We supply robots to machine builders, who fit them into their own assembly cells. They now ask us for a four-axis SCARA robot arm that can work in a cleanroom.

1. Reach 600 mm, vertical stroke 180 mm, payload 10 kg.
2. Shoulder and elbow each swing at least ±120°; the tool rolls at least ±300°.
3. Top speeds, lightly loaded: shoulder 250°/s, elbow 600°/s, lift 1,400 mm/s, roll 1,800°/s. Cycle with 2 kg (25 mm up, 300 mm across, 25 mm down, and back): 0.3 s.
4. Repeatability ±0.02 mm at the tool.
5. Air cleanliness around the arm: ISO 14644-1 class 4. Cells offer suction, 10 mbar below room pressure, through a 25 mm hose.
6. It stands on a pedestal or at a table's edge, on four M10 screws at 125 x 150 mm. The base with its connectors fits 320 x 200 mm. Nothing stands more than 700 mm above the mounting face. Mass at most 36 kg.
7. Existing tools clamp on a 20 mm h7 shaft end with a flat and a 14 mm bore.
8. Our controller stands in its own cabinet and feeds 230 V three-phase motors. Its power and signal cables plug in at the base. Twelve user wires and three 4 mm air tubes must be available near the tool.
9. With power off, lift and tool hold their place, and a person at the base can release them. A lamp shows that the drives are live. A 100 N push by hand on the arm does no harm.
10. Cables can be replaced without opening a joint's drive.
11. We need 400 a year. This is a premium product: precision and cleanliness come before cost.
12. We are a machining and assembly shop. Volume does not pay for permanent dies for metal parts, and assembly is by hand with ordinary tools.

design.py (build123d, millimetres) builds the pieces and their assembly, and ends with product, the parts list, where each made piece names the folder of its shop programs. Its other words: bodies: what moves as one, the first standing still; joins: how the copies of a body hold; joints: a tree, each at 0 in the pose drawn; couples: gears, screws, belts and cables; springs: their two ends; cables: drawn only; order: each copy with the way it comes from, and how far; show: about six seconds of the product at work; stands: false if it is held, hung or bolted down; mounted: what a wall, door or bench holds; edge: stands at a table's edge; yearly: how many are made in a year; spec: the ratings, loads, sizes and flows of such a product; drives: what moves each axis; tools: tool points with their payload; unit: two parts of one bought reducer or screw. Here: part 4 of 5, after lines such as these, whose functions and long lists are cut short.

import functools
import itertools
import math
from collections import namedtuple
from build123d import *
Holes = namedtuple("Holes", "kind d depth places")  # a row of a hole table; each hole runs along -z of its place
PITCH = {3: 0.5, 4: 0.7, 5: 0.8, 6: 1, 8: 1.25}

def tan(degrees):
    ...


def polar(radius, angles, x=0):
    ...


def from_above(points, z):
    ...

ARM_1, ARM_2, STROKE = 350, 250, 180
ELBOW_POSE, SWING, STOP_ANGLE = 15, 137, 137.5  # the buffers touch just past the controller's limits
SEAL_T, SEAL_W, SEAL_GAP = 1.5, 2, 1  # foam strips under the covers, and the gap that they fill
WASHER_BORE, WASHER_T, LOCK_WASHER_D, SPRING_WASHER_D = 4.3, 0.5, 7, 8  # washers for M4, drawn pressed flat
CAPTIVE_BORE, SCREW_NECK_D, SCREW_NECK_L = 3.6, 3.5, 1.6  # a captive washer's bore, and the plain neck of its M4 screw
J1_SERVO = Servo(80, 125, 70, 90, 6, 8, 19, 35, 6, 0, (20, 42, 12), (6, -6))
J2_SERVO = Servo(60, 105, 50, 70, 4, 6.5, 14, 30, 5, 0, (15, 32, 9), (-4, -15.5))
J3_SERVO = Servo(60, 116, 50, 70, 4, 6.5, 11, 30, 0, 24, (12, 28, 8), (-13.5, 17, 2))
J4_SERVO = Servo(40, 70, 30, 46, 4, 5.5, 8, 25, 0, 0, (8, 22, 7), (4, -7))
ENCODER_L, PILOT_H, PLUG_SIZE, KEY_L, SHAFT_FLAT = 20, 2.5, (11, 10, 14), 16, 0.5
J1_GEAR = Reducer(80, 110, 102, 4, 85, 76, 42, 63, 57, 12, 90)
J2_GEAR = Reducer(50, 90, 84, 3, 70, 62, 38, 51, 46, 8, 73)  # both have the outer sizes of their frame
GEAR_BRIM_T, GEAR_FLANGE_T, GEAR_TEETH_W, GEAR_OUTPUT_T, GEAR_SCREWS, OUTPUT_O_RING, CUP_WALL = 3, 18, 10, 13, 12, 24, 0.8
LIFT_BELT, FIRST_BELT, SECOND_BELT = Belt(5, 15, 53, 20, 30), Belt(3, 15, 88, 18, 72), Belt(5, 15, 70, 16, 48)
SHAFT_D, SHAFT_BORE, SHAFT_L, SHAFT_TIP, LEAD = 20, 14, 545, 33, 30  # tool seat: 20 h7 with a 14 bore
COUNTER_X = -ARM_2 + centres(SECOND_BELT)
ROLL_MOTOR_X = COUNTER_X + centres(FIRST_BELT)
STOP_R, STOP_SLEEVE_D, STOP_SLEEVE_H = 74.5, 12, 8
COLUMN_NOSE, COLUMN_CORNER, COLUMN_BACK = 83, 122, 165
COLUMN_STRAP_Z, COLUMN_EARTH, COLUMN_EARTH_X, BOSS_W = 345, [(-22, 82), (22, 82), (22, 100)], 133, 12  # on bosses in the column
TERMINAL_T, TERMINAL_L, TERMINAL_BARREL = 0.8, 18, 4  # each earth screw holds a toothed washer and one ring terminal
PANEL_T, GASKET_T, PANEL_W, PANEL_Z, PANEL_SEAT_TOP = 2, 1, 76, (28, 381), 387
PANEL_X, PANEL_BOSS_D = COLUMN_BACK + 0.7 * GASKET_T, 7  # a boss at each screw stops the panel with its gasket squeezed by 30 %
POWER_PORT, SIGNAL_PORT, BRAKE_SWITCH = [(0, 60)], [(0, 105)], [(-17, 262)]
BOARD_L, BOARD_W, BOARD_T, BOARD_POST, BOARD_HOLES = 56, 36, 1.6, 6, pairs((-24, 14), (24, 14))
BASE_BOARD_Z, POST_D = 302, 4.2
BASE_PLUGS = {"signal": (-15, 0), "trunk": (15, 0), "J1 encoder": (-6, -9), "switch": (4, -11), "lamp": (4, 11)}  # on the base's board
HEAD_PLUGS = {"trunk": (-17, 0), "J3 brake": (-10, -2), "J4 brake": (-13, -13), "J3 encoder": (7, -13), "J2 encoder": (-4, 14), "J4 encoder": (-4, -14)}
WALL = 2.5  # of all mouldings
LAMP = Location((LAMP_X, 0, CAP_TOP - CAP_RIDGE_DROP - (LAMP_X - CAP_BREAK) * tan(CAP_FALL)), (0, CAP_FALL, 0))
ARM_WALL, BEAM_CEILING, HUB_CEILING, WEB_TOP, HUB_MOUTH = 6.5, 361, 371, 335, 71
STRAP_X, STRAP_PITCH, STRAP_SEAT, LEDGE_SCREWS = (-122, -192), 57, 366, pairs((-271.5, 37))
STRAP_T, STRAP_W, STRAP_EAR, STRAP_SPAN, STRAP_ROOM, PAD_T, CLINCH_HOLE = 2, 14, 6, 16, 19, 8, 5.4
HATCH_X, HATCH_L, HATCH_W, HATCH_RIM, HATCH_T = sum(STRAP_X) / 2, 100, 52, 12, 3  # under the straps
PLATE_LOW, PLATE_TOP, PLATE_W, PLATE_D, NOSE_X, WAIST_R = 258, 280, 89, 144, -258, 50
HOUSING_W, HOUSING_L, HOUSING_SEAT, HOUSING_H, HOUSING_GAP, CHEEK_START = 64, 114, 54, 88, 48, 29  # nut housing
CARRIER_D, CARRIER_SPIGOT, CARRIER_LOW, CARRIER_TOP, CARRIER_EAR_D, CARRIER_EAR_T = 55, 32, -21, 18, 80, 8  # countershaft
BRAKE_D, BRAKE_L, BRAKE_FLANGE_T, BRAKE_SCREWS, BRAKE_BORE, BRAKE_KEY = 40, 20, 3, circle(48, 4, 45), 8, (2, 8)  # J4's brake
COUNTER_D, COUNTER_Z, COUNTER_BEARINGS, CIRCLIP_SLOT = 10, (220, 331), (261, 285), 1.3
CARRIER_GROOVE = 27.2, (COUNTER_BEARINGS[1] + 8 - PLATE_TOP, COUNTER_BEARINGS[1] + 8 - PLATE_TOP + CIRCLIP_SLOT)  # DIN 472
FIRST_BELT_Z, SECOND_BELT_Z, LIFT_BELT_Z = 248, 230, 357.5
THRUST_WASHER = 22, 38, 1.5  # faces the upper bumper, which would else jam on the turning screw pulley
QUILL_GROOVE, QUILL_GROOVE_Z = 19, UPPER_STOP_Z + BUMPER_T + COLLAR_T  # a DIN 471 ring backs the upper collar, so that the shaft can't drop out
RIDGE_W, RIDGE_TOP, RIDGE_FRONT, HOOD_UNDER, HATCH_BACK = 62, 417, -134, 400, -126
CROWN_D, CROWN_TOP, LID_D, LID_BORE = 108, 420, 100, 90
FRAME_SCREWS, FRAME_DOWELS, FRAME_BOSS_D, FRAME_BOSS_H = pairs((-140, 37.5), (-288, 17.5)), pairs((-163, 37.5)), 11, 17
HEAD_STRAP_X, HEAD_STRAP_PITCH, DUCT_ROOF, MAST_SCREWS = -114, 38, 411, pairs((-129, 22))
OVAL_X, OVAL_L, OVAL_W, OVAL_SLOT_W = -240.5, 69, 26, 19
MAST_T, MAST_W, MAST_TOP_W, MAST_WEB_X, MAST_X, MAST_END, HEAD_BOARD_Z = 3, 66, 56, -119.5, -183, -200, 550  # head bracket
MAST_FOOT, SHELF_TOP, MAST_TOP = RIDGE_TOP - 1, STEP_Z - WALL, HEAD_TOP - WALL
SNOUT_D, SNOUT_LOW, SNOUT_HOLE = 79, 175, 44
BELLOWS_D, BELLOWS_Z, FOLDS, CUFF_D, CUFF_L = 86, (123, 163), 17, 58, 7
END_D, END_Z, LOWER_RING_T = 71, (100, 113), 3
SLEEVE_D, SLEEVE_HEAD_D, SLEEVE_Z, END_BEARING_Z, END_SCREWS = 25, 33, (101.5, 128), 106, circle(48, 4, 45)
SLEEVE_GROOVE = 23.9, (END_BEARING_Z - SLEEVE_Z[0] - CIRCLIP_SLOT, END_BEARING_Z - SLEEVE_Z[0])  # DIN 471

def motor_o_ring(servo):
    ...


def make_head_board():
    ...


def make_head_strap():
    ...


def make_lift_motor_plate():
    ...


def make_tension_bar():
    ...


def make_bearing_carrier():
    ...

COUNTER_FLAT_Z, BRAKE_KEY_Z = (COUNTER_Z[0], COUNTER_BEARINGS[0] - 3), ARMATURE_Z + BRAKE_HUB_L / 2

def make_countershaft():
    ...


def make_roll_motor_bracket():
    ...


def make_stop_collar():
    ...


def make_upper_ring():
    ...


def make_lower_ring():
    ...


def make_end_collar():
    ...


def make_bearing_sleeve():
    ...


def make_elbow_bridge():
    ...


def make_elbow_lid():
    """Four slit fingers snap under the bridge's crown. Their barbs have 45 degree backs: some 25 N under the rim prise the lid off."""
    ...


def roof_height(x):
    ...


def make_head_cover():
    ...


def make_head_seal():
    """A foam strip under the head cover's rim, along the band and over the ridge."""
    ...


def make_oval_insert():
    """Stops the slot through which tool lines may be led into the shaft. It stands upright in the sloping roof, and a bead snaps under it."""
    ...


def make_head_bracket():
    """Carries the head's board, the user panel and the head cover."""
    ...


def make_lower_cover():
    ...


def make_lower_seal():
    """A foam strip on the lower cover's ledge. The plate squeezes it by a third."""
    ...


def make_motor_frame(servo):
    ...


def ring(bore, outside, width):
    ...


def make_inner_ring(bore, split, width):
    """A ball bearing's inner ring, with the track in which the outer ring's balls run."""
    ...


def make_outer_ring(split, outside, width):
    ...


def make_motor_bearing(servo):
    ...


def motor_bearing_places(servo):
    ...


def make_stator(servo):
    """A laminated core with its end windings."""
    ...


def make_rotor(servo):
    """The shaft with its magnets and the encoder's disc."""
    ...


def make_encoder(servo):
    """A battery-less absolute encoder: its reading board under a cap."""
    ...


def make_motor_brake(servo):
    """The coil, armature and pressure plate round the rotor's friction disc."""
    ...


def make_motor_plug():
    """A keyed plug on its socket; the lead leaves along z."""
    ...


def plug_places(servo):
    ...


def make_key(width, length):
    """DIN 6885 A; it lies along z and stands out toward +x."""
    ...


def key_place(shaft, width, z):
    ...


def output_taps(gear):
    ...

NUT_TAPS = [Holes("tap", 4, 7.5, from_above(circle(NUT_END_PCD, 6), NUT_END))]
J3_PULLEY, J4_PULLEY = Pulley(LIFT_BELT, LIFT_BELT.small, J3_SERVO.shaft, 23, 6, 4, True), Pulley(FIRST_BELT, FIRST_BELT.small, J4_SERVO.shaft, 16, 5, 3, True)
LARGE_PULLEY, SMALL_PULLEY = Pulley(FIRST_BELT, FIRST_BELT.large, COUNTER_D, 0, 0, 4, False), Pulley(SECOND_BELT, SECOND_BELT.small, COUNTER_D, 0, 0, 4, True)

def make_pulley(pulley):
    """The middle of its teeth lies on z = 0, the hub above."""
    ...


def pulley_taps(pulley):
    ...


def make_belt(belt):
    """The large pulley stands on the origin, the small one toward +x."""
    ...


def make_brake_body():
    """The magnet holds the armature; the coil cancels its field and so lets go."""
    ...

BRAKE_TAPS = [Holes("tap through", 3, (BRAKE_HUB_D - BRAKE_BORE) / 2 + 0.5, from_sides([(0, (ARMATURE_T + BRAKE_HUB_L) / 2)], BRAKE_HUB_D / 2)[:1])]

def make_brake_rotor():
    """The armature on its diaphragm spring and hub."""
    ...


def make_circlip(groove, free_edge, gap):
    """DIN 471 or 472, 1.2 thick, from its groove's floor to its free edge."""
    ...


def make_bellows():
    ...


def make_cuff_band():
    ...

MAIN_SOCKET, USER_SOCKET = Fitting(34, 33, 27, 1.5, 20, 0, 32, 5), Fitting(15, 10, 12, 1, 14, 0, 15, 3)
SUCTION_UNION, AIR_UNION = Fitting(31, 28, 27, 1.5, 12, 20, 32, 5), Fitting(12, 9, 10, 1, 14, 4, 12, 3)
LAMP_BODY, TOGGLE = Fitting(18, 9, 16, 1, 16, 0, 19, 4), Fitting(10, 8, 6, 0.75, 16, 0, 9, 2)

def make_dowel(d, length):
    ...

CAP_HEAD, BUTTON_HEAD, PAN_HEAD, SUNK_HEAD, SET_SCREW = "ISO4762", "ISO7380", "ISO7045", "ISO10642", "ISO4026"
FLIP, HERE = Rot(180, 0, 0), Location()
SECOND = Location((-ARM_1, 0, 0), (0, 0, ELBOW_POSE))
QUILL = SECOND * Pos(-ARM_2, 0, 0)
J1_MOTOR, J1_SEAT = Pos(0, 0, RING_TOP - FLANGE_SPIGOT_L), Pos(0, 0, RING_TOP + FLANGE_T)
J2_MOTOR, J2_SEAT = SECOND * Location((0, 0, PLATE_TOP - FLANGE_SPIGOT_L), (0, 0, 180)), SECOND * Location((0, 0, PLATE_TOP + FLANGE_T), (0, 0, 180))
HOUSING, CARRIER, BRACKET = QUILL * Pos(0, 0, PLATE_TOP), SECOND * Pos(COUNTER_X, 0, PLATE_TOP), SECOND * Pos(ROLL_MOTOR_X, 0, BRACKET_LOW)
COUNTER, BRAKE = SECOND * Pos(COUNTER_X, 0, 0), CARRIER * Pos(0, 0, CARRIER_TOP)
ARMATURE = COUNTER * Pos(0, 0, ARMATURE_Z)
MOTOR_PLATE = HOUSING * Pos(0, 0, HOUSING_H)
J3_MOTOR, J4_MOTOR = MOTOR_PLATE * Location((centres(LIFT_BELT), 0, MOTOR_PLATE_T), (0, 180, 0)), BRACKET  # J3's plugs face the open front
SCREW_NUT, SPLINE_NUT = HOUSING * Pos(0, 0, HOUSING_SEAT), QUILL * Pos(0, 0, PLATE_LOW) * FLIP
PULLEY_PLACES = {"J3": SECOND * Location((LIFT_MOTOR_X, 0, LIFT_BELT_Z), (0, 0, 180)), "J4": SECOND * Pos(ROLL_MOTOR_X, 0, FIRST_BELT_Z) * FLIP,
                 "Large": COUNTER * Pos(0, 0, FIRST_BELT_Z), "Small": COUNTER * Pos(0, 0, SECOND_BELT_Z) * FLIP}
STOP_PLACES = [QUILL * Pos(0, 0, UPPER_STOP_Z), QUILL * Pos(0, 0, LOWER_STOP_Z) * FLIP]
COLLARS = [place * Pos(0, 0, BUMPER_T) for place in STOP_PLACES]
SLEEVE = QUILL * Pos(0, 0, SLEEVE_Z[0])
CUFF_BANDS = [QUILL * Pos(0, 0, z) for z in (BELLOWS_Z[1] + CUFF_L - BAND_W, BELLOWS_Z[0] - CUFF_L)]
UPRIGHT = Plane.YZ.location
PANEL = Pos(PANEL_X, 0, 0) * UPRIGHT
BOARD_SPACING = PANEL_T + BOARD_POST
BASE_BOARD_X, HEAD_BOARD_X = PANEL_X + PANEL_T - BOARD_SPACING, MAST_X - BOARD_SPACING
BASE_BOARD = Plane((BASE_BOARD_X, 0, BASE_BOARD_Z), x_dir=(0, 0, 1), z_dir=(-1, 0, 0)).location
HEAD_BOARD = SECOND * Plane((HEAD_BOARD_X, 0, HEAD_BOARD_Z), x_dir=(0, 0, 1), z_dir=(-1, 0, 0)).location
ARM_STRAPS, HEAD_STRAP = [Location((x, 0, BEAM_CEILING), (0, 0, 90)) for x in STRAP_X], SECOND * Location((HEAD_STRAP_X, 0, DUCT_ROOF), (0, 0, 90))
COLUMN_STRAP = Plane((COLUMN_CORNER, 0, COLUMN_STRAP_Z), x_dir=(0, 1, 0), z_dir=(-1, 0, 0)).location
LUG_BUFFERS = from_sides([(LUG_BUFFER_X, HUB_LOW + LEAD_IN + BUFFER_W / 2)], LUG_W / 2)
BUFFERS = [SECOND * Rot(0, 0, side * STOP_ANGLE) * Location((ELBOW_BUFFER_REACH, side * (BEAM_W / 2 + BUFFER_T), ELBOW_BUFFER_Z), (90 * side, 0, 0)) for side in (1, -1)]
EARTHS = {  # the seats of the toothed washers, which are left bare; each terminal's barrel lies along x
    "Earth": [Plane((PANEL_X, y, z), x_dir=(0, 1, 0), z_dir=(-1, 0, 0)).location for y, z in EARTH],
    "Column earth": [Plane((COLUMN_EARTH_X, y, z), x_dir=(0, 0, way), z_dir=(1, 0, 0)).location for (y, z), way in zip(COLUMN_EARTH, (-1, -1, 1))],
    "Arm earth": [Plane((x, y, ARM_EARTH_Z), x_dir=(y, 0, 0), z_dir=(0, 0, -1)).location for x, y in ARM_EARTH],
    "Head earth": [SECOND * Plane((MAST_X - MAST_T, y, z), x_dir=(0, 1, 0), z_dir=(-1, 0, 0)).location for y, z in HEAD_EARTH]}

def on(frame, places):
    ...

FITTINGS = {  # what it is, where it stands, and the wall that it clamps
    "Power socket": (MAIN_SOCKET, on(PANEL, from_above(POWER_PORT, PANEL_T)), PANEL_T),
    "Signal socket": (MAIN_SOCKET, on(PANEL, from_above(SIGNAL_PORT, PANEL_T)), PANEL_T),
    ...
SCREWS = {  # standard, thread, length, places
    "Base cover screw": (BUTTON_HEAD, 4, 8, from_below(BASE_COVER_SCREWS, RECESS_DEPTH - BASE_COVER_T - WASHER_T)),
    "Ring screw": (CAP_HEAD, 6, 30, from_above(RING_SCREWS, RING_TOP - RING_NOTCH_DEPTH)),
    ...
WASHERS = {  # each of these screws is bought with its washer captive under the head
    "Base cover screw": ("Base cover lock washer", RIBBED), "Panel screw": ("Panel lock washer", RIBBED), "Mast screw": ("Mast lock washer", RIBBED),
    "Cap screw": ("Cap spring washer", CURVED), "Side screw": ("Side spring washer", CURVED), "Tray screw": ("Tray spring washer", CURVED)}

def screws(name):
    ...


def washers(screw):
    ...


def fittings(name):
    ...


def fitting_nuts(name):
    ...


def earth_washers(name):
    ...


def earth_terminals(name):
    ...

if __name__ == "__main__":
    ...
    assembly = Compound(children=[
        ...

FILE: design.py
        STOP_PLACES[0] * Pos(0, 0, -THRUST_WASHER[2]) * ring(*THRUST_WASHER),  # Thrust washer-1
        *[place * make_stop_collar() for place in COLLARS],  # Stop collar
        QUILL * Pos(0, 0, QUILL_GROOVE_Z) * make_circlip(QUILL_GROOVE, 23.2, 3.6),  # Quill circlip-1
        *screws("Collar screw"),  # Collar screw
        MOTOR_PLATE * make_lift_motor_plate(),  # Lift motor plate-1
        *screws("Motor plate screw"),  # Motor plate screw
        J3_MOTOR * make_motor_frame(J3_SERVO),  # J3 motor frame-1
        J3_MOTOR * make_stator(J3_SERVO),  # J3 stator-1
        J3_MOTOR * make_rotor(J3_SERVO),  # J3 rotor-1
        *[place * make_motor_bearing(J3_SERVO) for place in on(J3_MOTOR, motor_bearing_places(J3_SERVO))],  # J3 motor bearing
        J3_MOTOR * make_encoder(J3_SERVO),  # J3 encoder-1
        *[place * make_motor_plug() for place in on(J3_MOTOR, plug_places(J3_SERVO))],  # J3 plug
        *screws("J3 motor screw"),  # J3 motor screw
        J3_MOTOR * make_motor_brake(J3_SERVO),  # J3 brake-1
        PULLEY_PLACES["J3"] * make_pulley(J3_PULLEY),  # J3 pulley-1
        *screws("J3 set screw"),  # J3 set screw
        QUILL * Pos(0, 0, LIFT_BELT_Z) * make_belt(LIFT_BELT),  # Lift belt-1
        HOUSING * Pos(HOUSING_L, 0, 0) * UPRIGHT * make_tension_bar(),  # Tension bar-1
        *screws("Bar screw"),  # Bar screw
        *screws("Tension screw"),  # Tension screw
        CARRIER * make_bearing_carrier(),  # Bearing carrier-1
        *screws("Carrier screw"),  # Carrier screw
        COUNTER * make_countershaft(),  # Countershaft-1
        *[COUNTER * Pos(0, 0, z) * make_inner_ring(10, 15.1, 8) for z in COUNTER_BEARINGS],  # Counter bearing inner
        *[COUNTER * Pos(0, 0, z) * make_outer_ring(15.1, 26, 8) for z in COUNTER_BEARINGS],  # Counter bearing outer
        COUNTER * Pos(0, 0, COUNTER_BEARINGS[1] + 8) * make_circlip(CARRIER_GROOVE[0], 21.6, 5.3),  # Carrier circlip-1
        COUNTER * key_place(BRAKE_BORE, BRAKE_KEY[0], BRAKE_KEY_Z) * make_key(*BRAKE_KEY),  # Brake key-1
        BRAKE * make_brake_body(),  # J4 brake body-1
        ARMATURE * make_brake_rotor(),  # J4 brake rotor-1
        *screws("Brake set screw"),  # Brake set screw
        *screws("Brake screw"),  # Brake screw
        PULLEY_PLACES["Large"] * make_pulley(LARGE_PULLEY),  # Large pulley-1
        *screws("Large set screw"),  # Large set screw
        PULLEY_PLACES["Small"] * make_pulley(SMALL_PULLEY),  # Small pulley-1
        *screws("Small set screw"),  # Small set screw
        BRACKET * make_roll_motor_bracket(),  # Roll motor bracket-1
        *screws("Bracket screw"),  # Bracket screw
        J4_MOTOR * make_motor_frame(J4_SERVO),  # J4 motor frame-1
        J4_MOTOR * make_stator(J4_SERVO),  # J4 stator-1
        J4_MOTOR * make_rotor(J4_SERVO),  # J4 rotor-1
        *[place * make_motor_bearing(J4_SERVO) for place in on(J4_MOTOR, motor_bearing_places(J4_SERVO))],  # J4 motor bearing
        J4_MOTOR * make_encoder(J4_SERVO),  # J4 encoder-1
        *[place * make_motor_plug() for place in on(J4_MOTOR, plug_places(J4_SERVO))],  # J4 plug
        *screws("J4 motor screw"),  # J4 motor screw
        PULLEY_PLACES["J4"] * make_pulley(J4_PULLEY),  # J4 pulley-1
        *screws("J4 set screw"),  # J4 set screw
        COUNTER * Pos(0, 0, FIRST_BELT_Z) * make_belt(FIRST_BELT),  # First roll belt-1
        QUILL * Pos(0, 0, SECOND_BELT_Z) * make_belt(SECOND_BELT),  # Second roll belt-1
        *[place * make_dowel(4, 12) for place in on(SECOND, from_above(FRAME_DOWELS, PLATE_TOP - 7))],  # Bridge dowel
        SECOND * make_elbow_bridge(),  # Elbow bridge-1
        *screws("Bridge screw"),  # Bridge screw
        *screws("Bridge bush screw"),  # Bridge bush screw
        SECOND * Pos(0, 0, CROWN_TOP) * make_elbow_lid(),  # Elbow lid-1
        HEAD_STRAP * make_head_strap(),  # Head strap-1
        *screws("Head strap screw"),  # Head strap screw
        SECOND * make_head_bracket(),  # Head bracket-1
        *washers("Mast screw"),  # Mast lock washer
        *screws("Mast screw"),  # Mast screw
        *earth_washers("Head earth"),  # Head earth washer
        *earth_terminals("Head earth"),  # Head earth terminal
        *screws("Head earth screw"),  # Head earth screw
        *[place * ring(3, POST_D, BOARD_SPACING) for place in on(HEAD_BOARD, from_above(BOARD_HOLES, -BOARD_SPACING))],  # Head standoff
        HEAD_BOARD * make_head_board(),  # Head board-1
        *screws("Head board screw"),  # Head board screw
        *fittings("Head union"),  # Head union
        *fitting_nuts("Head union"),  # Head union nut
        *fittings("Head user socket"),  # Head user socket
        *fitting_nuts("Head user socket"),  # Head user socket nut
        SECOND * make_head_seal(),  # Head seal-1
        SECOND * make_head_cover(),  # Head cover-1
        *screws("Step screw"),  # Step screw
        *screws("Head plate screw"),  # Head plate screw
        SECOND * Pos(OVAL_X, 0, roof_height(OVAL_X)) * make_oval_insert(),  # Oval insert-1
        SECOND * make_lower_seal(),  # Lower seal-1
        SECOND * make_lower_cover(),  # Lower cover-1
        *washers("Side screw"),  # Side spring washer
        *screws("Side screw"),  # Side screw
        *washers("Tray screw"),  # Tray spring washer
        *screws("Tray screw"),  # Tray screw
        QUILL * Pos(0, 0, SNOUT_LOW) * make_upper_ring(),  # Upper ring-1
        *screws("Snout screw"),  # Snout screw
        QUILL * Pos(0, 0, BELLOWS_Z[0]) * make_bellows(),  # Bellows-1
        *[place * make_cuff_band() for place in CUFF_BANDS],  # Cuff band
        QUILL * Pos(0, 0, END_Z[1]) * make_lower_ring(),  # Lower ring-1
        SLEEVE * make_bearing_sleeve(),  # Bearing sleeve-1
        *screws("Sleeve set screw"),  # Sleeve set screw
        QUILL * Pos(0, 0, END_BEARING_Z) * make_inner_ring(25, 28.8, 7),  # End bearing inner-1
        QUILL * Pos(0, 0, END_BEARING_Z) * make_outer_ring(28.8, 37, 7),  # End bearing outer-1
        QUILL * Pos(0, 0, END_BEARING_Z - 1.2) * make_circlip(SLEEVE_GROOVE[0], 28.6, 4.2),  # Sleeve circlip-1
        QUILL * Pos(0, 0, END_Z[0]) * make_end_collar(),  # End collar-1
        *screws("End screw"),  # End screw
    ])

# ================================================================ cables
LANE, BEND_R, CAP_BEND_R, RISER_SETBACK = 5, 22, 40, 10
LANES = {name: (left * LANE, up * LANE) for left, row in zip((-1, 0, 1), (("air 1", "air 2", "air 3"), ("J3 power", "user", "earth"), ("J4 power", "trunk", "J2 power")))
         for up, name in zip((1, 0, -1), row)}  # the harness's section, three by three
RISER_X, CAP_RUN_Z, BEAM_RUN_Z, DUCT_RUN_Z = COLUMN_CORNER + 1.5 * LANE, 445, BEAM_CEILING - 1.5 * LANE, DUCT_ROOF - 1.5 * LANE
LOOP_R = BEND_R * (1 + math.sqrt(2))  # of the slack loop in each hub
WELL_RUN_X, WELL_RUN_Z, WELL_LANES, CHANNEL_RUN_X, CHANNEL_RUN_Z = -113, 266.5, (10, 15.5), 116, 9.8
MOTOR_SIDE_Y = J3_SERVO.frame / 2 + 3.3  # the leads to the head's board and to J3 pass beside that motor


def xyz(point):
    return [round(v, 3) for v in Vector(point)]


def way(frame, direction):
    return xyz((frame * Pos(direction)).position - frame.position)


def run(body, frame, d, corners):
    """A cable's way on one body: straight from corner to corner, and round each with a little over three diameters' radius."""
    corners = [(frame * Pos(corner)).position for corner in corners]
    legs = [(b - a).normalized() for a, b in zip(corners, corners[1:])]
    marks = [(corners[0], legs[0])]
    for corner, before, after in zip(corners[1:], legs, legs[1:]):
        cut = 3.2 * d * tan(before.get_angle(after) / 2)
        marks += [(corner - before * cut, before), (corner + after * cut, after)]
    marks.append((corners[-1], legs[-1]))
    return [[body, xyz(point), xyz(leg)] for k, (point, leg) in enumerate(marks) if k == 0 or (point - marks[k - 1][0]).length > 0.5]


def lead(body, d, finish, corners):
    return {"d": d, "finish": finish, "through": run(body, HERE if body == "base" else SECOND, d, corners)}


def veer(angle, radius=BEND_R):
    """The harness's steps round a bend to the left."""
    count, arm = math.ceil(abs(angle) / 90), math.copysign(radius, angle)
    return [Pos(0, arm, 0) * Rot(0, 0, angle / count) * Pos(0, -arm, 0)] * count


def climb(radius=BEND_R):
    return Pos(0, 0, radius) * Rot(0, -90, 0) * Pos(0, 0, -radius)


def harness(start, *steps):
    """The sections along its way; each looks ahead along x."""
    return list(itertools.accumulate(steps, Location.__mul__, initial=start.location))


def loop_gate(offset):
    """The angle from the beam's middle at which the harness joins a hub's loop, if it runs so far off that middle."""
    return math.degrees(math.asin((BEND_R + offset) / (LOOP_R + BEND_R)))


# Between its straps the harness has 525 mm free at each joint, in an arch under the cap and in a loop in each hub: 260 degrees a metre at the end of the range.
# The leads are robot cable for 360 degrees a metre.
SHOULDER_GATE, ELBOW_GATE = loop_gate(BEND_R), loop_gate(0)
CAP_ARCH = harness(Plane((RISER_X, 0, CAP_RUN_Z - CAP_BEND_R), (0, 0, 1), (-1, 0, 0)), climb(CAP_BEND_R), Pos(RISER_X - CAP_BEND_R - BEND_R, 0, 0), climb())
SHOULDER_LOOP = harness(Plane((0, 0, BEAM_RUN_Z + BEND_R), (0, 0, -1), (1, 0, 0)), climb(), *veer(135), *veer(135 - SHOULDER_GATE, LOOP_R), *veer(SHOULDER_GATE - 90),
                        Pos(STOP_R - 2 * BEND_R / tan(SHOULDER_GATE), 0, 0), *veer(60), *veer(-60))  # it ends round the zero pin's post
ELBOW_LOOP = harness(Plane((BEND_R / tan(ELBOW_GATE) - ARM_1, 0, BEAM_RUN_Z), (-1, 0, 0), (0, 0, 1)), *veer(ELBOW_GATE - 90), *veer(225 + ELBOW_POSE - ELBOW_GATE, LOOP_R), *veer(135), climb())


def in_lane(name, body, sections):
    return [[body, xyz((section * Pos(0, *LANES[name])).position), way(section, (1, 0, 0))] for section in sections]


def over_shoulder(name, d, in_column):
    y, up = LANES[name]
    column = [*in_column(RISER_X - up, y), (RISER_X - up, y, COLUMN_STRAP_Z + STRAP_W / 2)]
    return run("base", HERE, d, column) + in_lane(name, "base", CAP_ARCH) + in_lane(name, "first arm", SHOULDER_LOOP)


def over_elbow(name, d, in_head):
    down, right = LANES[name]
    head = [(-BEND_R, -right, DUCT_RUN_Z - down), *in_head(-right, DUCT_RUN_Z - down)]
    return in_lane(name, "first arm", ELBOW_LOOP) + run("second arm", SECOND, d, head)


def trunk_line(name, d, finish, in_column, in_head):
    """Up the column, down the shoulder's axis, along the first arm and up the elbow's axis into the head."""
    return {"d": d, "finish": finish, "through": over_shoulder(name, d, in_column) + over_elbow(name, d, in_head)}


def terminal_lead(name, k=0, body=HERE):
    """Where a wire leaves its ring terminal, and a point further out on its way."""
    return [tuple((body.inverse() * EARTHS[name][k] * Pos(TERMINAL_L + out, 0, WASHER_T + TERMINAL_BARREL / 2)).position) for out in (0, 11)]


def arm_earths():
    """From the column to the first arm, and from there to the head's bracket; both leave the harness between the arm's straps."""
    z, (end, before) = BEAM_RUN_Z + LANES["earth"][1], terminal_lead("Column earth", 2)
    into, onward = [[(x, 0, z), (x + side * 11, 0, z), *terminal_lead("Arm earth", k)[::-1]] for k, (x, side) in enumerate(zip(STRAP_X, (-1, 1)))]
    head_end = terminal_lead("Head earth", 0, SECOND)[0]
    first = over_shoulder("earth", 2.5, lambda x, y: [end, before, (end[0], end[1], COLUMN_STRAP_Z - 55), (x, y, COLUMN_STRAP_Z - 20)]) + run("first arm", HERE, 2.5, into)
    second = run("first arm", HERE, 2.5, onward[::-1]) + over_elbow("earth", 2.5, beside_motor(1, head_end[0], [(head_end[0], MOTOR_SIDE_Y - 1, head_end[2]), head_end]))
    return [{"d": 2.5, "finish": EARTH_WIRE, "through": through} for through in (first, second)]


def riser(start):
    """It rises further from the panel than the strap stands, which leaves room for its first bend."""
    return lambda x, y: [start, (x - RISER_SETBACK, y, start[2]), (x - RISER_SETBACK, y, COLUMN_STRAP_Z - 60), (x, y, COLUMN_STRAP_Z - 20)]


def behind_panel(fitting, y, z):
    return PANEL_X + PANEL_T - fitting.depth, y, z


def base_plug(name, x=BASE_BOARD_X - BOARD_T):
    return x, BASE_PLUGS[name][1], BASE_BOARD_Z + BASE_PLUGS[name][0]


def head_plug(name, x=HEAD_BOARD_X - BOARD_T):
    return x, HEAD_PLUGS[name][1], HEAD_BOARD_Z + HEAD_PLUGS[name][0]


def motor_lead(frame, servo, plug, end=1, body=SECOND):
    """A point further out on a lead's way, and where it leaves its plug."""
    place = body.inverse() * frame * plug_places(servo)[plug]
    return [tuple((place * Pos(PLUG_SIZE[0] / 2 + 1, 0, end * (PLUG_SIZE[2] / 2 + out))).position) for out in (20, 0)]


def fan_out(x, y, top):
    return lambda lane, z: [(HEAD_STRAP_X - STRAP_W / 2, lane, z), (x, y, DUCT_RUN_Z - 2), (x, y, top)]


def beside_motor(side, x, end):
    return lambda lane, z: [(RIDGE_FRONT - 2, lane, z), (RIDGE_FRONT - 6, side * MOTOR_SIDE_Y, z), (x, side * MOTOR_SIDE_Y, z), *end]


def down_the_well(y, x, plug):
    return [(WELL_RUN_X, y, WELL_RUN_Z), (x, y, WELL_RUN_Z), (x, y, WELL_RUN_Z - 30), *plug]


def to_lower_motor(side, x, plug):
    """Through the head's strap, and back under it."""
    y, turn_x = side * WELL_LANES[0], RIDGE_FRONT - 3
    return lambda lane, z: [(turn_x, lane, z), (turn_x, side * 23, z - 22), (WELL_RUN_X, y, z - 42), *down_the_well(y, x, plug)]


def from_board(name, side, x, z):
    """Down the front of the J3 motor, and back beside it."""
    return [head_plug(name), head_plug(name, HEAD_BOARD_X - 20), (x, side * 29, SHELF_TOP), (x, side * MOTOR_SIDE_Y, z), (RIDGE_FRONT - 10, side * MOTOR_SIDE_Y, z)]


def encoder_lead(name, side, x, plug):
    y = side * WELL_LANES[1]
    return [*from_board(name, side, J3_FRONT - 6, 391), (WELL_RUN_X - 2, y, 368), (WELL_RUN_X, y, 345), *down_the_well(y, x, plug)]


def power_pin(y, z):
    return behind_panel(MAIN_SOCKET, y, POWER_PORT[0][1] + z)


POWER, SIGNAL, AIR, EARTH_WIRE = "orange rubber", "black rubber", "blue plastic", "#8fb82a rubber"
J1_LEADS = [motor_lead(J1_MOTOR, J1_SERVO, k, -1, HERE)[1] for k in (0, 1)]
J3_POWER, J3_ENCODER, J3_BRAKE = [motor_lead(J3_MOTOR, J3_SERVO, k, end) for k, end in enumerate((1, -1, -1))]
J3_FRONT = J3_POWER[0][0]
J2_DROP_X, J4_DROP_X, UNION_LOW = -66, ROLL_MOTOR_X + J4_SERVO.frame / 2 + 6.5, SHELF_TOP - AIR_UNION.depth
LAMP_LEAD = [tuple((LAMP * Pos(0, 0, -LAMP_BODY.depth - out)).position) for out in (0, 12)]
SIGNAL_PIN, SWITCH_PIN = behind_panel(MAIN_SOCKET, *SIGNAL_PORT[0]), behind_panel(TOGGLE, *BRAKE_SWITCH[0])
BRAKE_LEAD = (*polar(BRAKE_D / 2, [-30], COUNTER_X)[0], PLATE_TOP + CARRIER_TOP + BRAKE_L / 2)

# ================================================================ product
WHITE, BLACK, BRIGHT, STEEL, ZINC = "#f2f2f0 paint", "#202022 anodised", "aluminium", "bright steel", "zinc steel"
CAST, BAR, SHEET, GALVANISED, STAINLESS, PLASTIC = "aluminium A356", "aluminium 6061-T6", "stainless steel 304", "galvanised steel DX51D", "stainless steel 303", "ABS"

MADE = {
    "Base": (CAST, WHITE), "Base cover": (SHEET, "stainless steel"), "Shoulder ring": (BAR, BLACK), "Stop sleeve": ("steel C45", "blackened steel"),
    "J1 flange": (BAR, BRIGHT), "J2 flange": (BAR, BRIGHT), "Column": (CAST, WHITE), "Cable bush": ("acetal (POM)", "black plastic"),
    "Panel gasket": ("foam", "black foam"), "Rear panel": (SHEET, "stainless steel"), "Base board": ("FR4", "green plastic"), "Head board": ("FR4", "green plastic"),
    "Shoulder cap": (PLASTIC, "#f2f2f0 plastic"), "Top plate": (BAR, WHITE), "First arm": (CAST, WHITE), "Arm strap": (GALVANISED, ZINC),
    "Head strap": (GALVANISED, ZINC), "Arm plate": (BAR, BLACK), "Nut housing": (BAR, BRIGHT), "Spline pulley": (BAR, BRIGHT),
    "Screw pulley": (BAR, BRIGHT), "Bumper": ("rubber NBR", "black rubber"), "Stop collar": (STAINLESS, "stainless steel"), "Lift motor plate": (BAR, BRIGHT),
    "Tension bar": (SHEET, "stainless steel"), "Bearing carrier": (BAR, BRIGHT), "Countershaft": ("steel C45", STEEL), "Roll motor bracket": (BAR, BRIGHT),
    "Elbow bridge": (CAST, WHITE), "Elbow lid": (PLASTIC, "#f2f2f0 plastic"), "Head bracket": ("structural steel S355", ZINC), "Head cover": (PLASTIC, "#f2f2f0 plastic"),
    "Oval insert": ("TPE", "#efede2 plastic"), "Lower cover": (PLASTIC, "#f2f2f0 plastic"), "Upper ring": (STAINLESS, "stainless steel"),
    "Lower ring": (STAINLESS, "stainless steel"), "Bearing sleeve": (STAINLESS, "stainless steel"), "End collar": (STAINLESS, "stainless steel"),
    "Buffer": ("rubber NBR", "#efede2 rubber"), "Hatch cover": ("aluminium 5052-H32", WHITE), "Cable guard": (SHEET, "stainless steel"),
    "Lug buffer": ("rubber", "#efede2 rubber")}


def threads(table):
    return [{"male": False, "d": d, "pitch": PITCH[d], "from": xyz(place.position), "to": xyz((place * Pos(0, 0, -depth)).position)} for _, d, depth, places in table for place in places]


def bought(name, material, finish, grams, **more):
    return {"bought": name, "material": material, "finish": finish, "grams": grams, **more}


def motor_pieces(axis, servo, name, grams):
    end = threads([Holes("tap", 4, 11, from_above([(0, 0)], servo.reach))]) if servo.key else []
    frame, stator, rotor, bearing, encoder = grams
    return {f"{axis} motor frame": bought(name, "aluminium", "black paint", frame), f"{axis} stator": bought(name, "steel and copper", "copper", stator),
            f"{axis} rotor": bought(name, "steel", STEEL, rotor, threads=end), f"{axis} motor bearing": bought(name, "bearing steel", STEEL, bearing),
            f"{axis} encoder": bought(name, "PBT-GF30", "#8c1d18 plastic", encoder), f"{axis} plug": bought(name, "PA6", "black plastic", 8)}


def reducer_pieces(axis, gear, servo, name, grams):
    spline, bearing, output, hat, cam = grams
    return {f"{axis} circular spline": bought(name, "cast iron", "grey steel", spline), f"{axis} output bearing": bought(name, "bearing steel", STEEL, bearing),
            f"{axis} output": bought(name, "bearing steel", STEEL, output, threads=threads(output_taps(gear))), f"{axis} flexspline": bought(name, "alloy steel", STEEL, hat),
            f"{axis} wave generator": bought(name, "bearing steel", STEEL, cam), f"{axis} output dowel": {"bought": "ISO2338 4x10"},
            f"{axis} key": bought(f"round-ended key {servo.key} x {servo.key} x {KEY_L} to DIN 6885", "steel C45", STEEL, 4),
            f"{axis} O-ring": {"bought": f"ORING {gear.o_ring}x2"}, f"{axis} output O-ring": {"bought": f"ORING {OUTPUT_O_RING}x2"},
            f"{axis} motor O-ring": {"bought": f"ORING {motor_o_ring(servo)}x2"}}


def fitting_pieces(name, sold_as, material, finish, grams):
    fitting = FITTINGS[name][0]
    nut_grams = round(0.0085 * fitting.nut_t * (0.87 * fitting.flats**2 - 0.79 * fitting.thread**2), 1)
    thread = {"d": fitting.thread, "pitch": fitting.pitch, "from": [0, 0, 0]}
    return {name: bought(sold_as, material, finish, grams, threads=[{**thread, "male": True, "to": [0, 0, -fitting.depth]}]),
            f"{name} nut": bought(sold_as, "brass", "nickel", nut_grams, threads=[{**thread, "male": False, "to": [0, 0, fitting.nut_t]}])}


def screw_finish(name):
    return "blackened steel" if SCREWS[name][0] == CAP_HEAD and name not in STAINLESS_CAPS else "stainless steel"


def captive_pieces(name):
    """A screw and its washer, which are sold as one."""
    (standard, d, length, _), (washer_name, washer), finish = SCREWS[name], WASHERS[name], screw_finish(name)
    steel, spring = (SHEET, "stainless spring steel 301") if "stainless" in finish else ("alloy steel", "spring steel")
    sold_as = f"screw assembly after DIN 6900, M{d}x{length}, {standard} head, with captive {washer.kind} {CAPTIVE_BORE} x {washer.d} x {WASHER_T}, {finish}"
    thread = {"male": True, "d": d, "pitch": PITCH[d], "from": [0, 0, -SCREW_NECK_L], "to": [0, 0, -length]}
    return {name: {"bought": sold_as, "material": steel, "finish": finish, "threads": [thread]}, washer_name: bought(sold_as, spring, finish, washer.grams)}


def belt_piece(belt, grams):
    return bought(f"timing belt round-tooth {belt.pitch} mm, {belt.width} wide, endless, {belt.pitch * belt.teeth} long, {belt.teeth} teeth", "rubber", "black rubber", grams, flexible=True)


def pulley_piece(pulley, grams):
    return bought(f"timing pulley HTD {pulley.belt.pitch}M, {pulley.teeth} teeth, {pulley.belt.width} mm belt, bore {pulley.bore}, {'short' if pulley.hub else 'no'} hub", "aluminium 6061", BRIGHT, grams, threads=threads(pulley_taps(pulley)))


J3_NAME = "AC servo motor 200 W, 230 V, 0.64 N m, 6000 rpm, 60 flange, absolute encoder, 24 V spring brake 1.3 N m"
SCREW_SPLINE = f"ball screw spline {SHAFT_D} x {LEAD}, hollow, {SHAFT_L} long, with two rotary nuts"
J4_BRAKE = f"permanent-magnet holding brake 2 N m, 24 V 11 W, bore {BRAKE_BORE}, {BRAKE_D} across, with flange"
LAMP_NAME, SWITCH_NAME = "signal lamp 16 mm, LED, 24 V, orange", "toggle switch, momentary, 24 V 3 A, with rubber boot"
UNION_NAME, USER_NAME = "push-in bulkhead union, 4 mm tube, 10 bar", "circular connector M12 A, 12 male pins, M12 x 1 fixing thread, 30 V, 1.5 A"
STAINLESS_CAPS = "Panel screw", "Side screw", "Tray screw", "Snout screw", "End screw"
PIECES = {
    **{name: {"folder": name.lower().replace(" ", "_"), "material": material, "finish": finish} for name, (material, finish) in MADE.items()},
    "Column strap": {"folder": "head_strap", "material": GALVANISED, "finish": ZINC},
    **{name: {"bought": f"{standard} M{d}x{length}", "finish": screw_finish(name)} for name, (standard, d, length, _) in SCREWS.items() if name not in WASHERS},
    **motor_pieces("J1", J1_SERVO, "AC servo motor 750 W, 230 V, 2.4 N m, 5000 rpm, 80 flange, absolute encoder, shaft seal", (650, 950, 700, 69, 90)),
    **motor_pieces("J2", J2_SERVO, "AC servo motor 400 W, 230 V, 1.27 N m, 6500 rpm, 60 flange, absolute encoder, shaft seal", (350, 490, 330, 30, 55)),
    **motor_pieces("J3", J3_SERVO, J3_NAME, (380, 350, 290, 22, 55)),
    **motor_pieces("J4", J4_SERVO, "AC servo motor 100 W, 230 V, 0.32 N m, 6000 rpm, 40 flange, absolute encoder", (110, 140, 90, 12, 30)),
    "J3 brake": bought(J3_NAME, "steel", ZINC, 270),
    **reducer_pieces("J1", J1_GEAR, J1_SERVO, "strain wave reducer, high-torque hat unit 25, 80 to 1, 82 N m, with crossed roller bearing for 258 N m of tilt", (420, 450, 485, 130, 230)),
    **reducer_pieces("J2", J2_GEAR, J2_SERVO, "strain wave reducer, high-torque hat unit 20, 50 to 1, 33 N m, with crossed roller bearing for 187 N m of tilt", (245, 300, 325, 88, 160)),
    "Quill": bought(SCREW_SPLINE, "hardened steel", STEEL, 645),
    "Screw nut ring": bought(SCREW_SPLINE, "bearing steel", STEEL, 230), "Screw nut": bought(SCREW_SPLINE, "bearing steel", STEEL, 230, threads=threads(NUT_TAPS)),
    "Spline nut ring": bought(SCREW_SPLINE, "bearing steel", STEEL, 300), "Spline nut": bought(SCREW_SPLINE, "bearing steel", STEEL, 300, threads=threads(NUT_TAPS)),
    "Screw nut bearing": bought(SCREW_SPLINE, "bearing steel", STEEL, 10), "Spline nut bearing": bought(SCREW_SPLINE, "bearing steel", STEEL, 10),
    "J3 pulley": pulley_piece(J3_PULLEY, 34), "J4 pulley": pulley_piece(J4_PULLEY, 9), "Large pulley": pulley_piece(LARGE_PULLEY, 145), "Small pulley": pulley_piece(SMALL_PULLEY, 15),
    "Lift belt": belt_piece(LIFT_BELT, 14), "First roll belt": belt_piece(FIRST_BELT, 10), "Second roll belt": belt_piece(SECOND_BELT, 19),
    "J4 brake body": bought(J4_BRAKE, "mild steel S235", ZINC, 180), "J4 brake rotor": bought(J4_BRAKE, "mild steel S235", ZINC, 55, threads=threads(BRAKE_TAPS)),
    "Brake key": bought("round-ended key 2 x 2 x 8 to DIN 6885", "steel C45", STEEL, 0.24),
    "Counter bearing inner": {"bought": "BEARING 6000"}, "Counter bearing outer": {"bought": "BEARING 6000"},
    "End bearing inner": {"bought": "BEARING 6805"}, "End bearing outer": {"bought": "BEARING 6805"},
    "Carrier circlip": bought("bore circlip DIN 472 26 x 1.2, groove 27.2 x 1.3", "spring steel", "blackened spring steel", 1.6, flexible=True),
    "Sleeve circlip": bought("shaft circlip DIN 471 25 x 1.2, groove 23.9 x 1.3", "spring steel", "blackened spring steel", 1.8, flexible=True),
    "Quill circlip": bought("shaft circlip DIN 471 20 x 1.2, groove 19 x 1.3", "spring steel", "blackened spring steel", 1.3, flexible=True),
    "Thrust washer": bought("PTFE-lined thrust washer {} x {} x {}, ISO 6525".format(*THRUST_WASHER), "steel, bronze and PTFE", "grey steel", 8),
    "Head seal": bought(f"self-adhesive closed-cell foam strip {WALL} x {SEAL_T}, silicone, 650 long", "foam", "#efede2 foam", 0.8),
    "Lower seal": bought(f"self-adhesive closed-cell foam strip {SEAL_W} x {SEAL_T}, silicone, 900 long", "foam", "#efede2 foam", 0.9),
    "Bellows": bought("round cleanroom bellows 61 x 86, 40 to 240 long, cuffs 58", "TPU", "#b5b09b rubber", 45, flexible=True),
    "Cuff band": bought("stepless band clamp 60 x 4, stainless", "stainless steel 304", "stainless steel", 3, flexible=True),
    "Ring dowel": {"bought": "ISO2338 5x12"}, "Column dowel": {"bought": "ISO2338 6x20"}, "Bridge dowel": {"bought": "ISO2338 4x12"}, "Housing dowel": {"bought": "ISO2338 4x12"},
    "Strap nut": {"bought": "CLINCH M4"}, "Strap pad": bought(f"self-adhesive firm foam pad {STRAP_SPAN - 2 * STRAP_T} x {STRAP_W} x {PAD_T}, EPDM", "foam", "black foam", 0.4),
    "Base standoff": {"bought": "STANDOFF M3x8", "finish": "stainless steel"},  # the hardened grade, for stainless sheet
    "Head standoff": {"bought": "STANDOFF M3x8"}, "Cap insert": {"bought": "INSERT M3x4"}, "Earth nut": {"bought": "ISO4032 M4"},
    **{f"{name} terminal": bought("crimp ring terminal M4, bare, 1.5-2.5 mm2", "copper, tinned", "tin", 0.8) for name in EARTHS},
    **{f"{name} washer": bought("toothed lock washer DIN 6798 A 4.3 x 8 x 0.5", "spring steel", ZINC, 0.14) for name in EARTHS},
    **{name: piece for screw in WASHERS for name, piece in captive_pieces(screw).items()},
    "Quill stopper": bought("rubber blanking plug for a 14 mm hole", "rubber EPDM", "#3a3a3c rubber", 1.7),
    **fitting_pieces("Power socket", "circular connector M27, 12 pins and earth, power coding, panel, 630 V, 20 A", "zinc", "black paint", 85),
    **fitting_pieces("Signal socket", "circular connector M27, 19 pins, signal coding, panel, 150 V, 7 A", "zinc", "black paint", 85),
    **fitting_pieces("Suction union", "bulkhead hose tail for 25 mm hose, bore 20, M27 x 1.5", "PA6", "black plastic", 11),
    **fitting_pieces("Base union", UNION_NAME, "brass", "nickel", 10), **fitting_pieces("Head union", UNION_NAME, "brass", "black nickel", 10),
    **fitting_pieces("Base user socket", USER_NAME, "brass", "nickel", 15), **fitting_pieces("Head user socket", USER_NAME, "brass", "black nickel", 15),
    **fitting_pieces("Brake switch", SWITCH_NAME, "brass", "black rubber", 8), "Brake switch lever": bought(SWITCH_NAME, "brass", "black rubber", 1),
    **fitting_pieces("Lamp", LAMP_NAME, "PA6", "black plastic", 8), "Lamp lens": bought(LAMP_NAME, "PC", "#f0560f plastic", 1)}


SERVOS = {"J1": J1_SERVO, "J2": J2_SERVO, "J3": J3_SERVO, "J4": J4_SERVO}
COUNTS = {
    **{name: len(places) for name, (*_, places) in SCREWS.items()},
    **{name: len(SCREWS[screw][-1]) for screw, (name, _) in WASHERS.items()},
    **{name + part: len(places) for name, (_, places, _) in FITTINGS.items() for part in ("", " nut")},
    **{f"{name} {part}": len(places) for name, places in EARTHS.items() for part in ("washer", "terminal")},
    **{f"{axis} plug": len(servo.sockets) for axis, servo in SERVOS.items()},
    **dict.fromkeys([f"{axis} motor bearing" for axis in SERVOS] + [
        "Stop sleeve", "Column dowel", "Cap insert", "Arm strap", "Buffer", "Lug buffer", "Bumper", "Stop collar", "Bridge dowel",
        "Counter bearing inner", "Counter bearing outer", "Screw nut bearing", "Spline nut bearing"], 2),
    **dict.fromkeys(["Base standoff", "Head standoff"], len(BOARD_HOLES))}
STRAP_SETS = [[strap, f"Strap nut-{2 * k + 1}", f"Strap nut-{2 * k + 2}", f"Strap pad-{k + 1}"] for k, strap in enumerate(("Arm strap-1", "Arm strap-2", "Head strap-1"))]


def copies(*names):
    """All copies of these pieces; a name that ends in a number is one copy."""
    return [copy for name in names for copy in ([name] if name[-1].isdigit() else [f"{name}-{k + 1}" for k in range(COUNTS.get(name, 1))])]


def motor_case(axis):
    return copies(*[f"{axis} {part}" for part in ("motor frame", "stator", "motor bearing", "encoder", "plug")], *["J3 brake"] * (axis == "J3"))


def reducer_output(axis):
    return copies(*[f"{axis} {part}" for part in ("output", "circular spline", "output dowel", "output O-ring", "output screw")])


def reducer_input(axis):
    return copies(*[f"{axis} {part}" for part in ("rotor", "key", "wave generator", "cam screw")])


ABOVE, BELOW, REAR = [0, 0, 1], [0, 0, -1], [1, 0, 0]


def put(names, source=None, travel=0, **more):
    names = [names] if isinstance(names, str) else names
    return {"put": names if names[0][0] == "@" else copies(*names), **({"from": source, "travel": travel} if source else {}), **more}


def tighten(*names, sunk=0):
    """Screws that stand the same way go in together, the others one by one."""
    steps = []
    for name in names:
        *_, length, places = SCREWS[name]
        ways = [way(place, ABOVE) for place in places]
        steps += [put(name, ways[0], length + sunk + 1)] if all(w == ways[0] for w in ways) else [put(f"{name}-{k + 1}", w, length + sunk + 1) for k, w in enumerate(ways)]
    return steps


def group(name, *steps):
    return {"group": name, "steps": list(steps)}


def tighten_on_washers(*names):
    """The driver carries each screw in with its captive washer."""
    steps = []
    for name in names:
        *_, length, places = SCREWS[name]
        steps += [put([screw, washer], way(place, ABOVE), length + 1) for screw, washer, place in zip(copies(name), copies(WASHERS[name][0]), places)]
    return steps


def fit(*names):
    steps = []
    for name in names:
        fitting, places, _ = FITTINGS[name]
        extra = {"Lamp": ["Lamp lens"], "Brake switch": ["Brake switch lever"]}.get(name, [])
        steps += [put([name, *extra], way(places[0], ABOVE), fitting.depth + 1), put(f"{name} nut", way(places[0], BELOW), fitting.depth + 1)]
    return steps


def earth(name):
    """Washer and terminal, then their screw."""
    steps = [put(f"{name} {part}", way(EARTHS[name][0], ABOVE), 8) for part in ("washer", "terminal")]
    return steps + tighten(f"{name} screw")


def buffers(name, places):
    return [put(copy, way(place, ABOVE), 6) for copy, place in zip(copies(name), places)]


def through_hatch(k):
    """The strap goes in lengthwise, and is turned across the harness."""
    return put(f"@strap {k + 1}", turn={"at": [STRAP_X[k], 0, 0], "axis": ABOVE, "angle": 90}, path=[[math.copysign(23, HATCH_X - STRAP_X[k]), 0, 0], [0, 0, -70]])


def reducer(axis):
    """The dowel is pressed in on the bench, while an anvil still reaches the output's back through the open hat."""
    return group(f"{axis} reducer", put([f"{axis} {part}" for part in ("circular spline", "output bearing", "output", "flexspline")]), put(f"{axis} output dowel", ABOVE, 8))


def joint_drive(axis, motor):
    return group(f"{axis} drive", put(motor_case(axis) + [f"{axis} rotor"]), put(f"{axis} key", way(motor, REAR), 8), put(f"{axis} motor O-ring", ABOVE, 40),
                 put(f"{axis} flange", ABOVE, 40), *tighten(f"{axis} motor screw"), put(f"{axis} wave generator", ABOVE, 30), *tighten(f"{axis} cam screw"),
                 put(f"{axis} O-ring", ABOVE, 25), put(f"@{axis} reducer", ABOVE, 30), *tighten(f"{axis} reducer screw"), put(f"{axis} output O-ring", ABOVE, 8))


def hinge(name, on_body, moves, frame, **more):
    return {"name": name, "type": "hinge", "on": on_body, "moves": moves, "at": xyz(frame.position), "axis": ABOVE, **more}


def belt_couple(follows, drive, wheels, name, belt):
    return {"follows": follows, "drive": drive, "ratio": belt.large / belt.small, "between": copies(*wheels), "belt": f"{name}-1"}


def roll(angle):
    """The shaft turns in the collar, which the bellows holds still."""
    return {"roll": angle, "bellows collar": -angle}


BACK = way(SECOND, REAR)
# Both nuts come on transfer sleeves, which the shaft pushes out, so that their balls stay in.
# The end bearing goes on warm and before the head cover, while an anvil can back the shaft's upper end and spare the nuts.
# The first roll belt lies between the plate and the second, and so goes on before it; the J4 motor's pulley then comes up into its loop.
# The harness is laid before the straps close over it, but for the head's, which is left loose until then; the cuff bands are crimped last
ORDER = [
    put("Base"), put("Ring dowel", ABOVE, 10), put("Column dowel", ABOVE, 15), put("Shoulder ring", ABOVE, 10), *tighten("Ring screw"),
    reducer("J1"), joint_drive("J1", J1_MOTOR), put("@J1 drive", ABOVE, 150), *tighten("J1 flange screw"), put("Stop sleeve", ABOVE, 10), *tighten("Stop screw"),
    put("Base cover", BELOW, 6), *tighten_on_washers("Base cover screw"),
    *[group(f"strap {k + 1}", put(strap), put(nuts, BELOW, 25), put(pad, ABOVE, 20)) for k, (strap, *nuts, pad) in enumerate(STRAP_SETS)],
    group("first arm", put("First arm"), *buffers("Lug buffer", LUG_BUFFERS), *tighten("Ledge screw")), put("@first arm", ABOVE, 55), *tighten("J1 output screw"),
    reducer("J2"), joint_drive("J2", J2_MOTOR),
    group("countershaft", put("Countershaft"), put(["Counter bearing inner-1", "Counter bearing outer-1"], BELOW, 55), put(["Counter bearing inner-2", "Counter bearing outer-2"], ABOVE, 50),
          put("Bearing carrier", BELOW, 85), put("Carrier circlip", ABOVE, 42), put("Brake key", BACK, 5), put(["J4 brake body", "J4 brake rotor"], ABOVE, 35), *tighten("Brake screw", "Brake set screw")),
    group("J4 drive", put(motor_case("J4") + ["J4 rotor"]), put("J4 pulley", ABOVE, 25), *tighten("J4 set screw"), put("Roll motor bracket", ABOVE, 30), *tighten("J4 motor screw")),
    group("J3 drive", put(motor_case("J3") + ["J3 rotor"]), put("J3 pulley", BELOW, 30), *tighten("J3 set screw"), put("Lift motor plate", BELOW, 35), *tighten("J3 motor screw")),
    group("upper stop", put("Stop collar-1"), put("Bumper-1", BELOW, 5), put("Thrust washer", BELOW, 5)),
    group("lower stop", put("Stop collar-2"), put("Bumper-2", ABOVE, 5)),
    group("second arm", put("Arm plate"), put(["Bridge dowel", "Housing dowel"], ABOVE, 10), put("Cable guard", BELOW, 5), *tighten("Guard screw"), put("@J2 drive", ABOVE, 130), *tighten("J2 flange screw"),
          put("Nut housing", ABOVE, 10), put(["Spline nut ring", "Spline nut bearing", "Spline nut"], BELOW, 50), *tighten("Spline nut screw", "Housing screw"),
          put(["Screw nut ring", "Screw nut bearing", "Screw nut"], ABOVE, 70), *tighten("Screw nut screw"), put("@countershaft", ABOVE, 155),
          put("Large pulley", BELOW, 40), *tighten("Large set screw", sunk=27), put("Small pulley", BELOW, 25), *tighten("Small set screw", sunk=8),
          put("Spline pulley", BELOW, 10), *tighten("Spline pulley screw"), put("Screw pulley", ABOVE, 25), *tighten("Screw pulley screw"),
          put("First roll belt", in_place="wound"), put("Second roll belt", in_place="wound"), *tighten("Carrier screw"), put("@J4 drive", BELOW, 45), *tighten("Bracket screw"),
          put("Quill", BELOW, 365), put("@J3 drive", ABOVE, 30), put("Lift belt", in_place="wound"), put("Tension bar", BACK, 8), *tighten("Bar screw", "Tension screw", "Motor plate screw"),
          put("@upper stop", ABOVE, 35), put("Quill circlip", ABOVE, 12), put("@lower stop", BELOW, 190), *tighten("Collar screw"), put("Quill stopper", ABOVE, 6),
          put("Bearing sleeve", BELOW, 100), *tighten("Sleeve set screw")),
    put("@second arm", BELOW, 50), *tighten("J2 output screw"),
    group("column", put("Column"), put("Cable bush-1", ABOVE, 45), *tighten("Column bush screw")),
    put("@column", ABOVE, 20), *tighten("Column screw"), *earth("Column earth"),
    group("elbow bridge", put("Elbow bridge"), *buffers("Buffer", BUFFERS), put("Cable bush-2", ABOVE, 50), *tighten("Bridge bush screw"),
          put("@strap 3", path=[way(SECOND, (-35, 0, 0)), [0, 0, 35]]), *tighten("Head strap screw")),
    put("@elbow bridge", ABOVE, 305), *tighten("Bridge screw"),
    group("head bracket", put("Head bracket"), put("Head standoff", BACK, 10), put("Head board", way(HEAD_BOARD, ABOVE), 5), *tighten("Head board screw"), *fit("Head union", "Head user socket"),
          *earth("Head earth")),
    put("@head bracket", ABOVE, 90), *tighten_on_washers("Mast screw"),
    group("column strap", put("Column strap"), put("Strap pad-4", way(COLUMN_STRAP, ABOVE), 20)), put("@column strap", REAR, 45), *tighten("Column strap screw"),
    through_hatch(0), through_hatch(1), *tighten("Arm strap screw"), *earth("Arm earth"), put("Hatch cover", BELOW, 6), *tighten("Hatch screw"),
    group("rear panel", put("Rear panel"), put("Base standoff", REAR, 10), put("Base board", way(BASE_BOARD, ABOVE), 5), *tighten("Base board screw"),
          *fit("Power socket", "Signal socket", "Suction union", "Base union", "Base user socket", "Brake switch"), *tighten("Earth screw"),
          *[put(f"Earth {part}", way(PANEL, BELOW), 8) for part in ("washer", "terminal", "nut")]),
    put("Panel gasket", REAR, 5), put("@rear panel", REAR, 25), *tighten_on_washers("Panel screw"),
    group("shoulder cap", put("Shoulder cap"), put("Cap insert", ABOVE, 6), put("Top plate-1", ABOVE, 5), *tighten("Cap plate screw"), *fit("Lamp")),
    put("@shoulder cap", ABOVE, 15), *tighten_on_washers("Cap screw"), put("Elbow lid", ABOVE, 12),
    group("lower cover", put("Lower cover"), put("Lower seal", ABOVE, 5), put("Upper ring", BELOW, 5), *tighten("Snout screw")),
    put("@lower cover", BELOW, 230), *tighten_on_washers("Side screw", "Tray screw"),
    group("bellows", put("Bellows"), put("Cuff band-1", ABOVE, 8), put("Cuff band-2", BELOW, 8), put("Lower ring", BELOW, 15)),
    put("@bellows", BELOW, 140), put(["End bearing inner", "End bearing outer"], BELOW, 85), put("Sleeve circlip", BELOW, 75), put("End collar", BELOW, 85), *tighten("End screw"),
    group("head cover", put("Head cover"), put("Head seal", BELOW, 5)),
    put("@head cover", ABOVE, 315), *tighten("Step screw"), put("Top plate-2", ABOVE, 5), *tighten("Head plate screw"), put("Oval insert", ABOVE, 15)]

product = {
    "name": "Four-axis cleanroom SCARA robot, 600 mm reach",
    "yearly": 400,
    "pieces": PIECES,
    "bodies": {
        "base": ["Base-1"],
        "first arm": copies("First arm", "Arm strap screw", "Ledge screw", "Lug buffer", "Arm earth washer", "Arm earth terminal", "Arm earth screw", "Hatch cover", "Hatch screw")
        + STRAP_SETS[0] + STRAP_SETS[1] + reducer_output("J1") + reducer_output("J2"),
        "second arm": motor_case("J2") + motor_case("J3") + motor_case("J4") + STRAP_SETS[2] + copies(
            "Arm plate", "Cable guard", "Guard screw", "J2 flange", "J2 flange screw", "J2 motor screw", "J2 motor O-ring", "J2 O-ring", "J2 flexspline", "J2 output bearing", "J2 reducer screw",
            "Housing dowel", "Nut housing", "Housing screw", "Spline nut ring", "Spline nut bearing", "Spline nut screw", "Screw nut ring", "Screw nut bearing", "Screw nut screw",
            "Lift motor plate", "Motor plate screw", "J3 motor screw", "Lift belt", "Tension bar", "Bar screw", "Tension screw",
            "Bearing carrier", "Carrier screw", "Counter bearing outer", "Carrier circlip", "J4 brake body", "Brake screw",
            "Roll motor bracket", "Bracket screw", "J4 motor screw", "First roll belt", "Second roll belt", "Bridge dowel", "Elbow bridge", "Bridge screw", "Cable bush-2",
            "Bridge bush screw", "Elbow lid", "Head strap screw", "Head bracket", "Mast screw", "Head standoff", "Head board", "Head board screw", "Head union", "Head union nut",
            "Head user socket", "Head user socket nut", "Head cover", "Step screw", "Top plate-2", "Head plate screw", "Oval insert", "Lower cover", "Side screw", "Tray screw",
            "Buffer", "Head earth washer", "Head earth terminal", "Head earth screw", "Head seal", "Lower seal", "Upper ring", "Snout screw", "Bellows", "Cuff band-1",
            "Mast lock washer", "Side spring washer", "Tray spring washer"),
        "spline nut": copies("Spline nut", "Spline pulley", "Spline pulley screw"),
        "quill": copies("Quill", "Quill stopper", "Bumper", "Thrust washer", "Stop collar", "Collar screw", "Quill circlip", "Bearing sleeve", "Sleeve set screw", "End bearing inner", "Sleeve circlip"),
        "bellows collar": copies("End collar", "Lower ring", "End bearing outer", "End screw", "Cuff band-2"),
        "screw nut": copies("Screw nut", "Screw pulley", "Screw pulley screw"),
        "countershaft": copies("Countershaft", "Counter bearing inner", "Brake key", "J4 brake rotor", "Brake set screw", "Large pulley", "Large set screw", "Small pulley", "Small set screw"),
        "J1 rotor": reducer_input("J1"), "J2 rotor": reducer_input("J2"),
        "J3 rotor": copies("J3 rotor", "J3 pulley", "J3 set screw"), "J4 rotor": copies("J4 rotor", "J4 pulley", "J4 set screw")},
    "joins": [[copy, holder, how] for names, holder, how in (
        (["Ring dowel", "Column dowel"], "Base-1", "press"),
        *[(nuts, strap, "press") for strap, *nuts, _ in STRAP_SETS], *[([pad], strap, "glue") for strap, *_, pad in STRAP_SETS],
        (["Base standoff"], "Rear panel-1", "press"), (["Head standoff"], "Head bracket-1", "press"), (["Cap insert"], "Shoulder cap-1", "press"),
        (["Quill stopper"], "Quill-1", "press"), (["Housing dowel", "Bridge dowel"], "Arm plate-1", "press"), (["Strap pad-4"], "Column strap-1", "glue"),
        (["Lug buffer"], "First arm-1", "glue"), (["Buffer"], "Elbow bridge-1", "glue"), (["Thrust washer"], "Bumper-1", "glue"),
        (["Head seal"], "Head cover-1", "glue"), (["Lower seal"], "Lower cover-1", "glue"),
        (["J1 output dowel"], "J1 output-1", "press"), (["J2 output dowel"], "J2 output-1", "press"),
        (["Counter bearing inner"], "Countershaft-1", "press"), (["End bearing inner"], "Bearing sleeve-1", "press"),
        (["Stop collar"], "Quill-1", "clamp"), (["Bumper-1"], "Stop collar-1", "glue"), (["Bumper-2"], "Stop collar-2", "glue"),
        (["Elbow lid"], "Elbow bridge-1", "snap"), (["Oval insert"], "Head cover-1", "snap"), (["Cuff band-1"], "Bellows-1", "clamp")) for copy in copies(*names)],
    "joints": [
        hinge("shoulder", "base", "first arm", J1_SEAT * Pos(0, 0, J1_GEAR.height), range=[-SWING, SWING]),
        hinge("elbow", "first arm", "second arm", J2_SEAT * Pos(0, 0, J2_GEAR.height), range=[-SWING - ELBOW_POSE, SWING - ELBOW_POSE]),
        hinge("roll", "second arm", "spline nut", SPLINE_NUT, range=[-360, 360]),
        {"name": "lift", "type": "slide", "on": "spline nut", "moves": "quill", "at": xyz(SPLINE_NUT.position), "axis": ABOVE, "range": [-STROKE, 0]},
        hinge("bellows collar", "quill", "bellows collar", QUILL * Pos(0, 0, END_BEARING_Z)),
        hinge("screw nut", "spline nut", "screw nut", SCREW_NUT),  # it runs in the second arm; its angle counts from the shaft's
        hinge("countershaft", "second arm", "countershaft", CARRIER),
        hinge("J1 rotor", "base", "J1 rotor", J1_MOTOR), hinge("J2 rotor", "second arm", "J2 rotor", J2_MOTOR),
        hinge("J3 rotor", "second arm", "J3 rotor", J3_MOTOR), hinge("J4 rotor", "second arm", "J4 rotor", J4_MOTOR)],
    "couples": [
        {"follows": "J1 rotor", "drive": "shoulder", "ratio": J1_GEAR.ratio + 1, "between": ["J1 wave generator-1", "J1 circular spline-1"], "unit": True},  # the hat stands still
        {"follows": "J2 rotor", "drive": "elbow", "ratio": -J2_GEAR.ratio - 1, "between": ["J2 wave generator-1", "J2 circular spline-1"], "unit": True},
        {"follows": "screw nut", "drive": "lift", "ratio": -360 / LEAD, "between": ["Screw nut-1", "Quill-1"], "unit": True},
        belt_couple("J3 rotor", "screw nut", ("J3 pulley", "Screw pulley"), "Lift belt", LIFT_BELT),
        belt_couple("countershaft", "roll", ("Small pulley", "Spline pulley"), "Second roll belt", SECOND_BELT),
        belt_couple("J4 rotor", "countershaft", ("J4 pulley", "Large pulley"), "First roll belt", FIRST_BELT)],
    "drives": [  # the reducers set the limits of J1 and J2, the motors those of J3 and J4; the controller lowers speed and acceleration as the payload grows
        {"joint": "shoulder", "by": ["J1 stator-1", "J1 rotor-1"], "rated": 82, "peak": 178, "speed": 300, "brake": False},
        {"joint": "elbow", "by": ["J2 stator-1", "J2 rotor-1"], "rated": 33, "peak": 73, "speed": 720, "brake": False},
        {"joint": "lift", "by": ["J3 stator-1", "J3 rotor-1"], "rated": 180, "peak": 500, "speed": 1600, "brake": True, "with": "roll"},
        {"joint": "roll", "by": ["J4 stator-1", "J4 rotor-1"], "rated": 3.6, "peak": 10, "speed": 2000, "brake": True}],
    "tools": [{"on": "Quill-1", "at": xyz((QUILL * Pos(0, 0, SHAFT_TIP)).position), "payload_kg": 10}],
    "springs": [{"copy": "Bellows-1", "from": ["second arm", xyz((QUILL * Pos(0, 0, BELLOWS_Z[1] + CUFF_L)).position)],
                 "to": ["bellows collar", xyz((QUILL * Pos(0, 0, BELLOWS_Z[0] - CUFF_L)).position)]}],
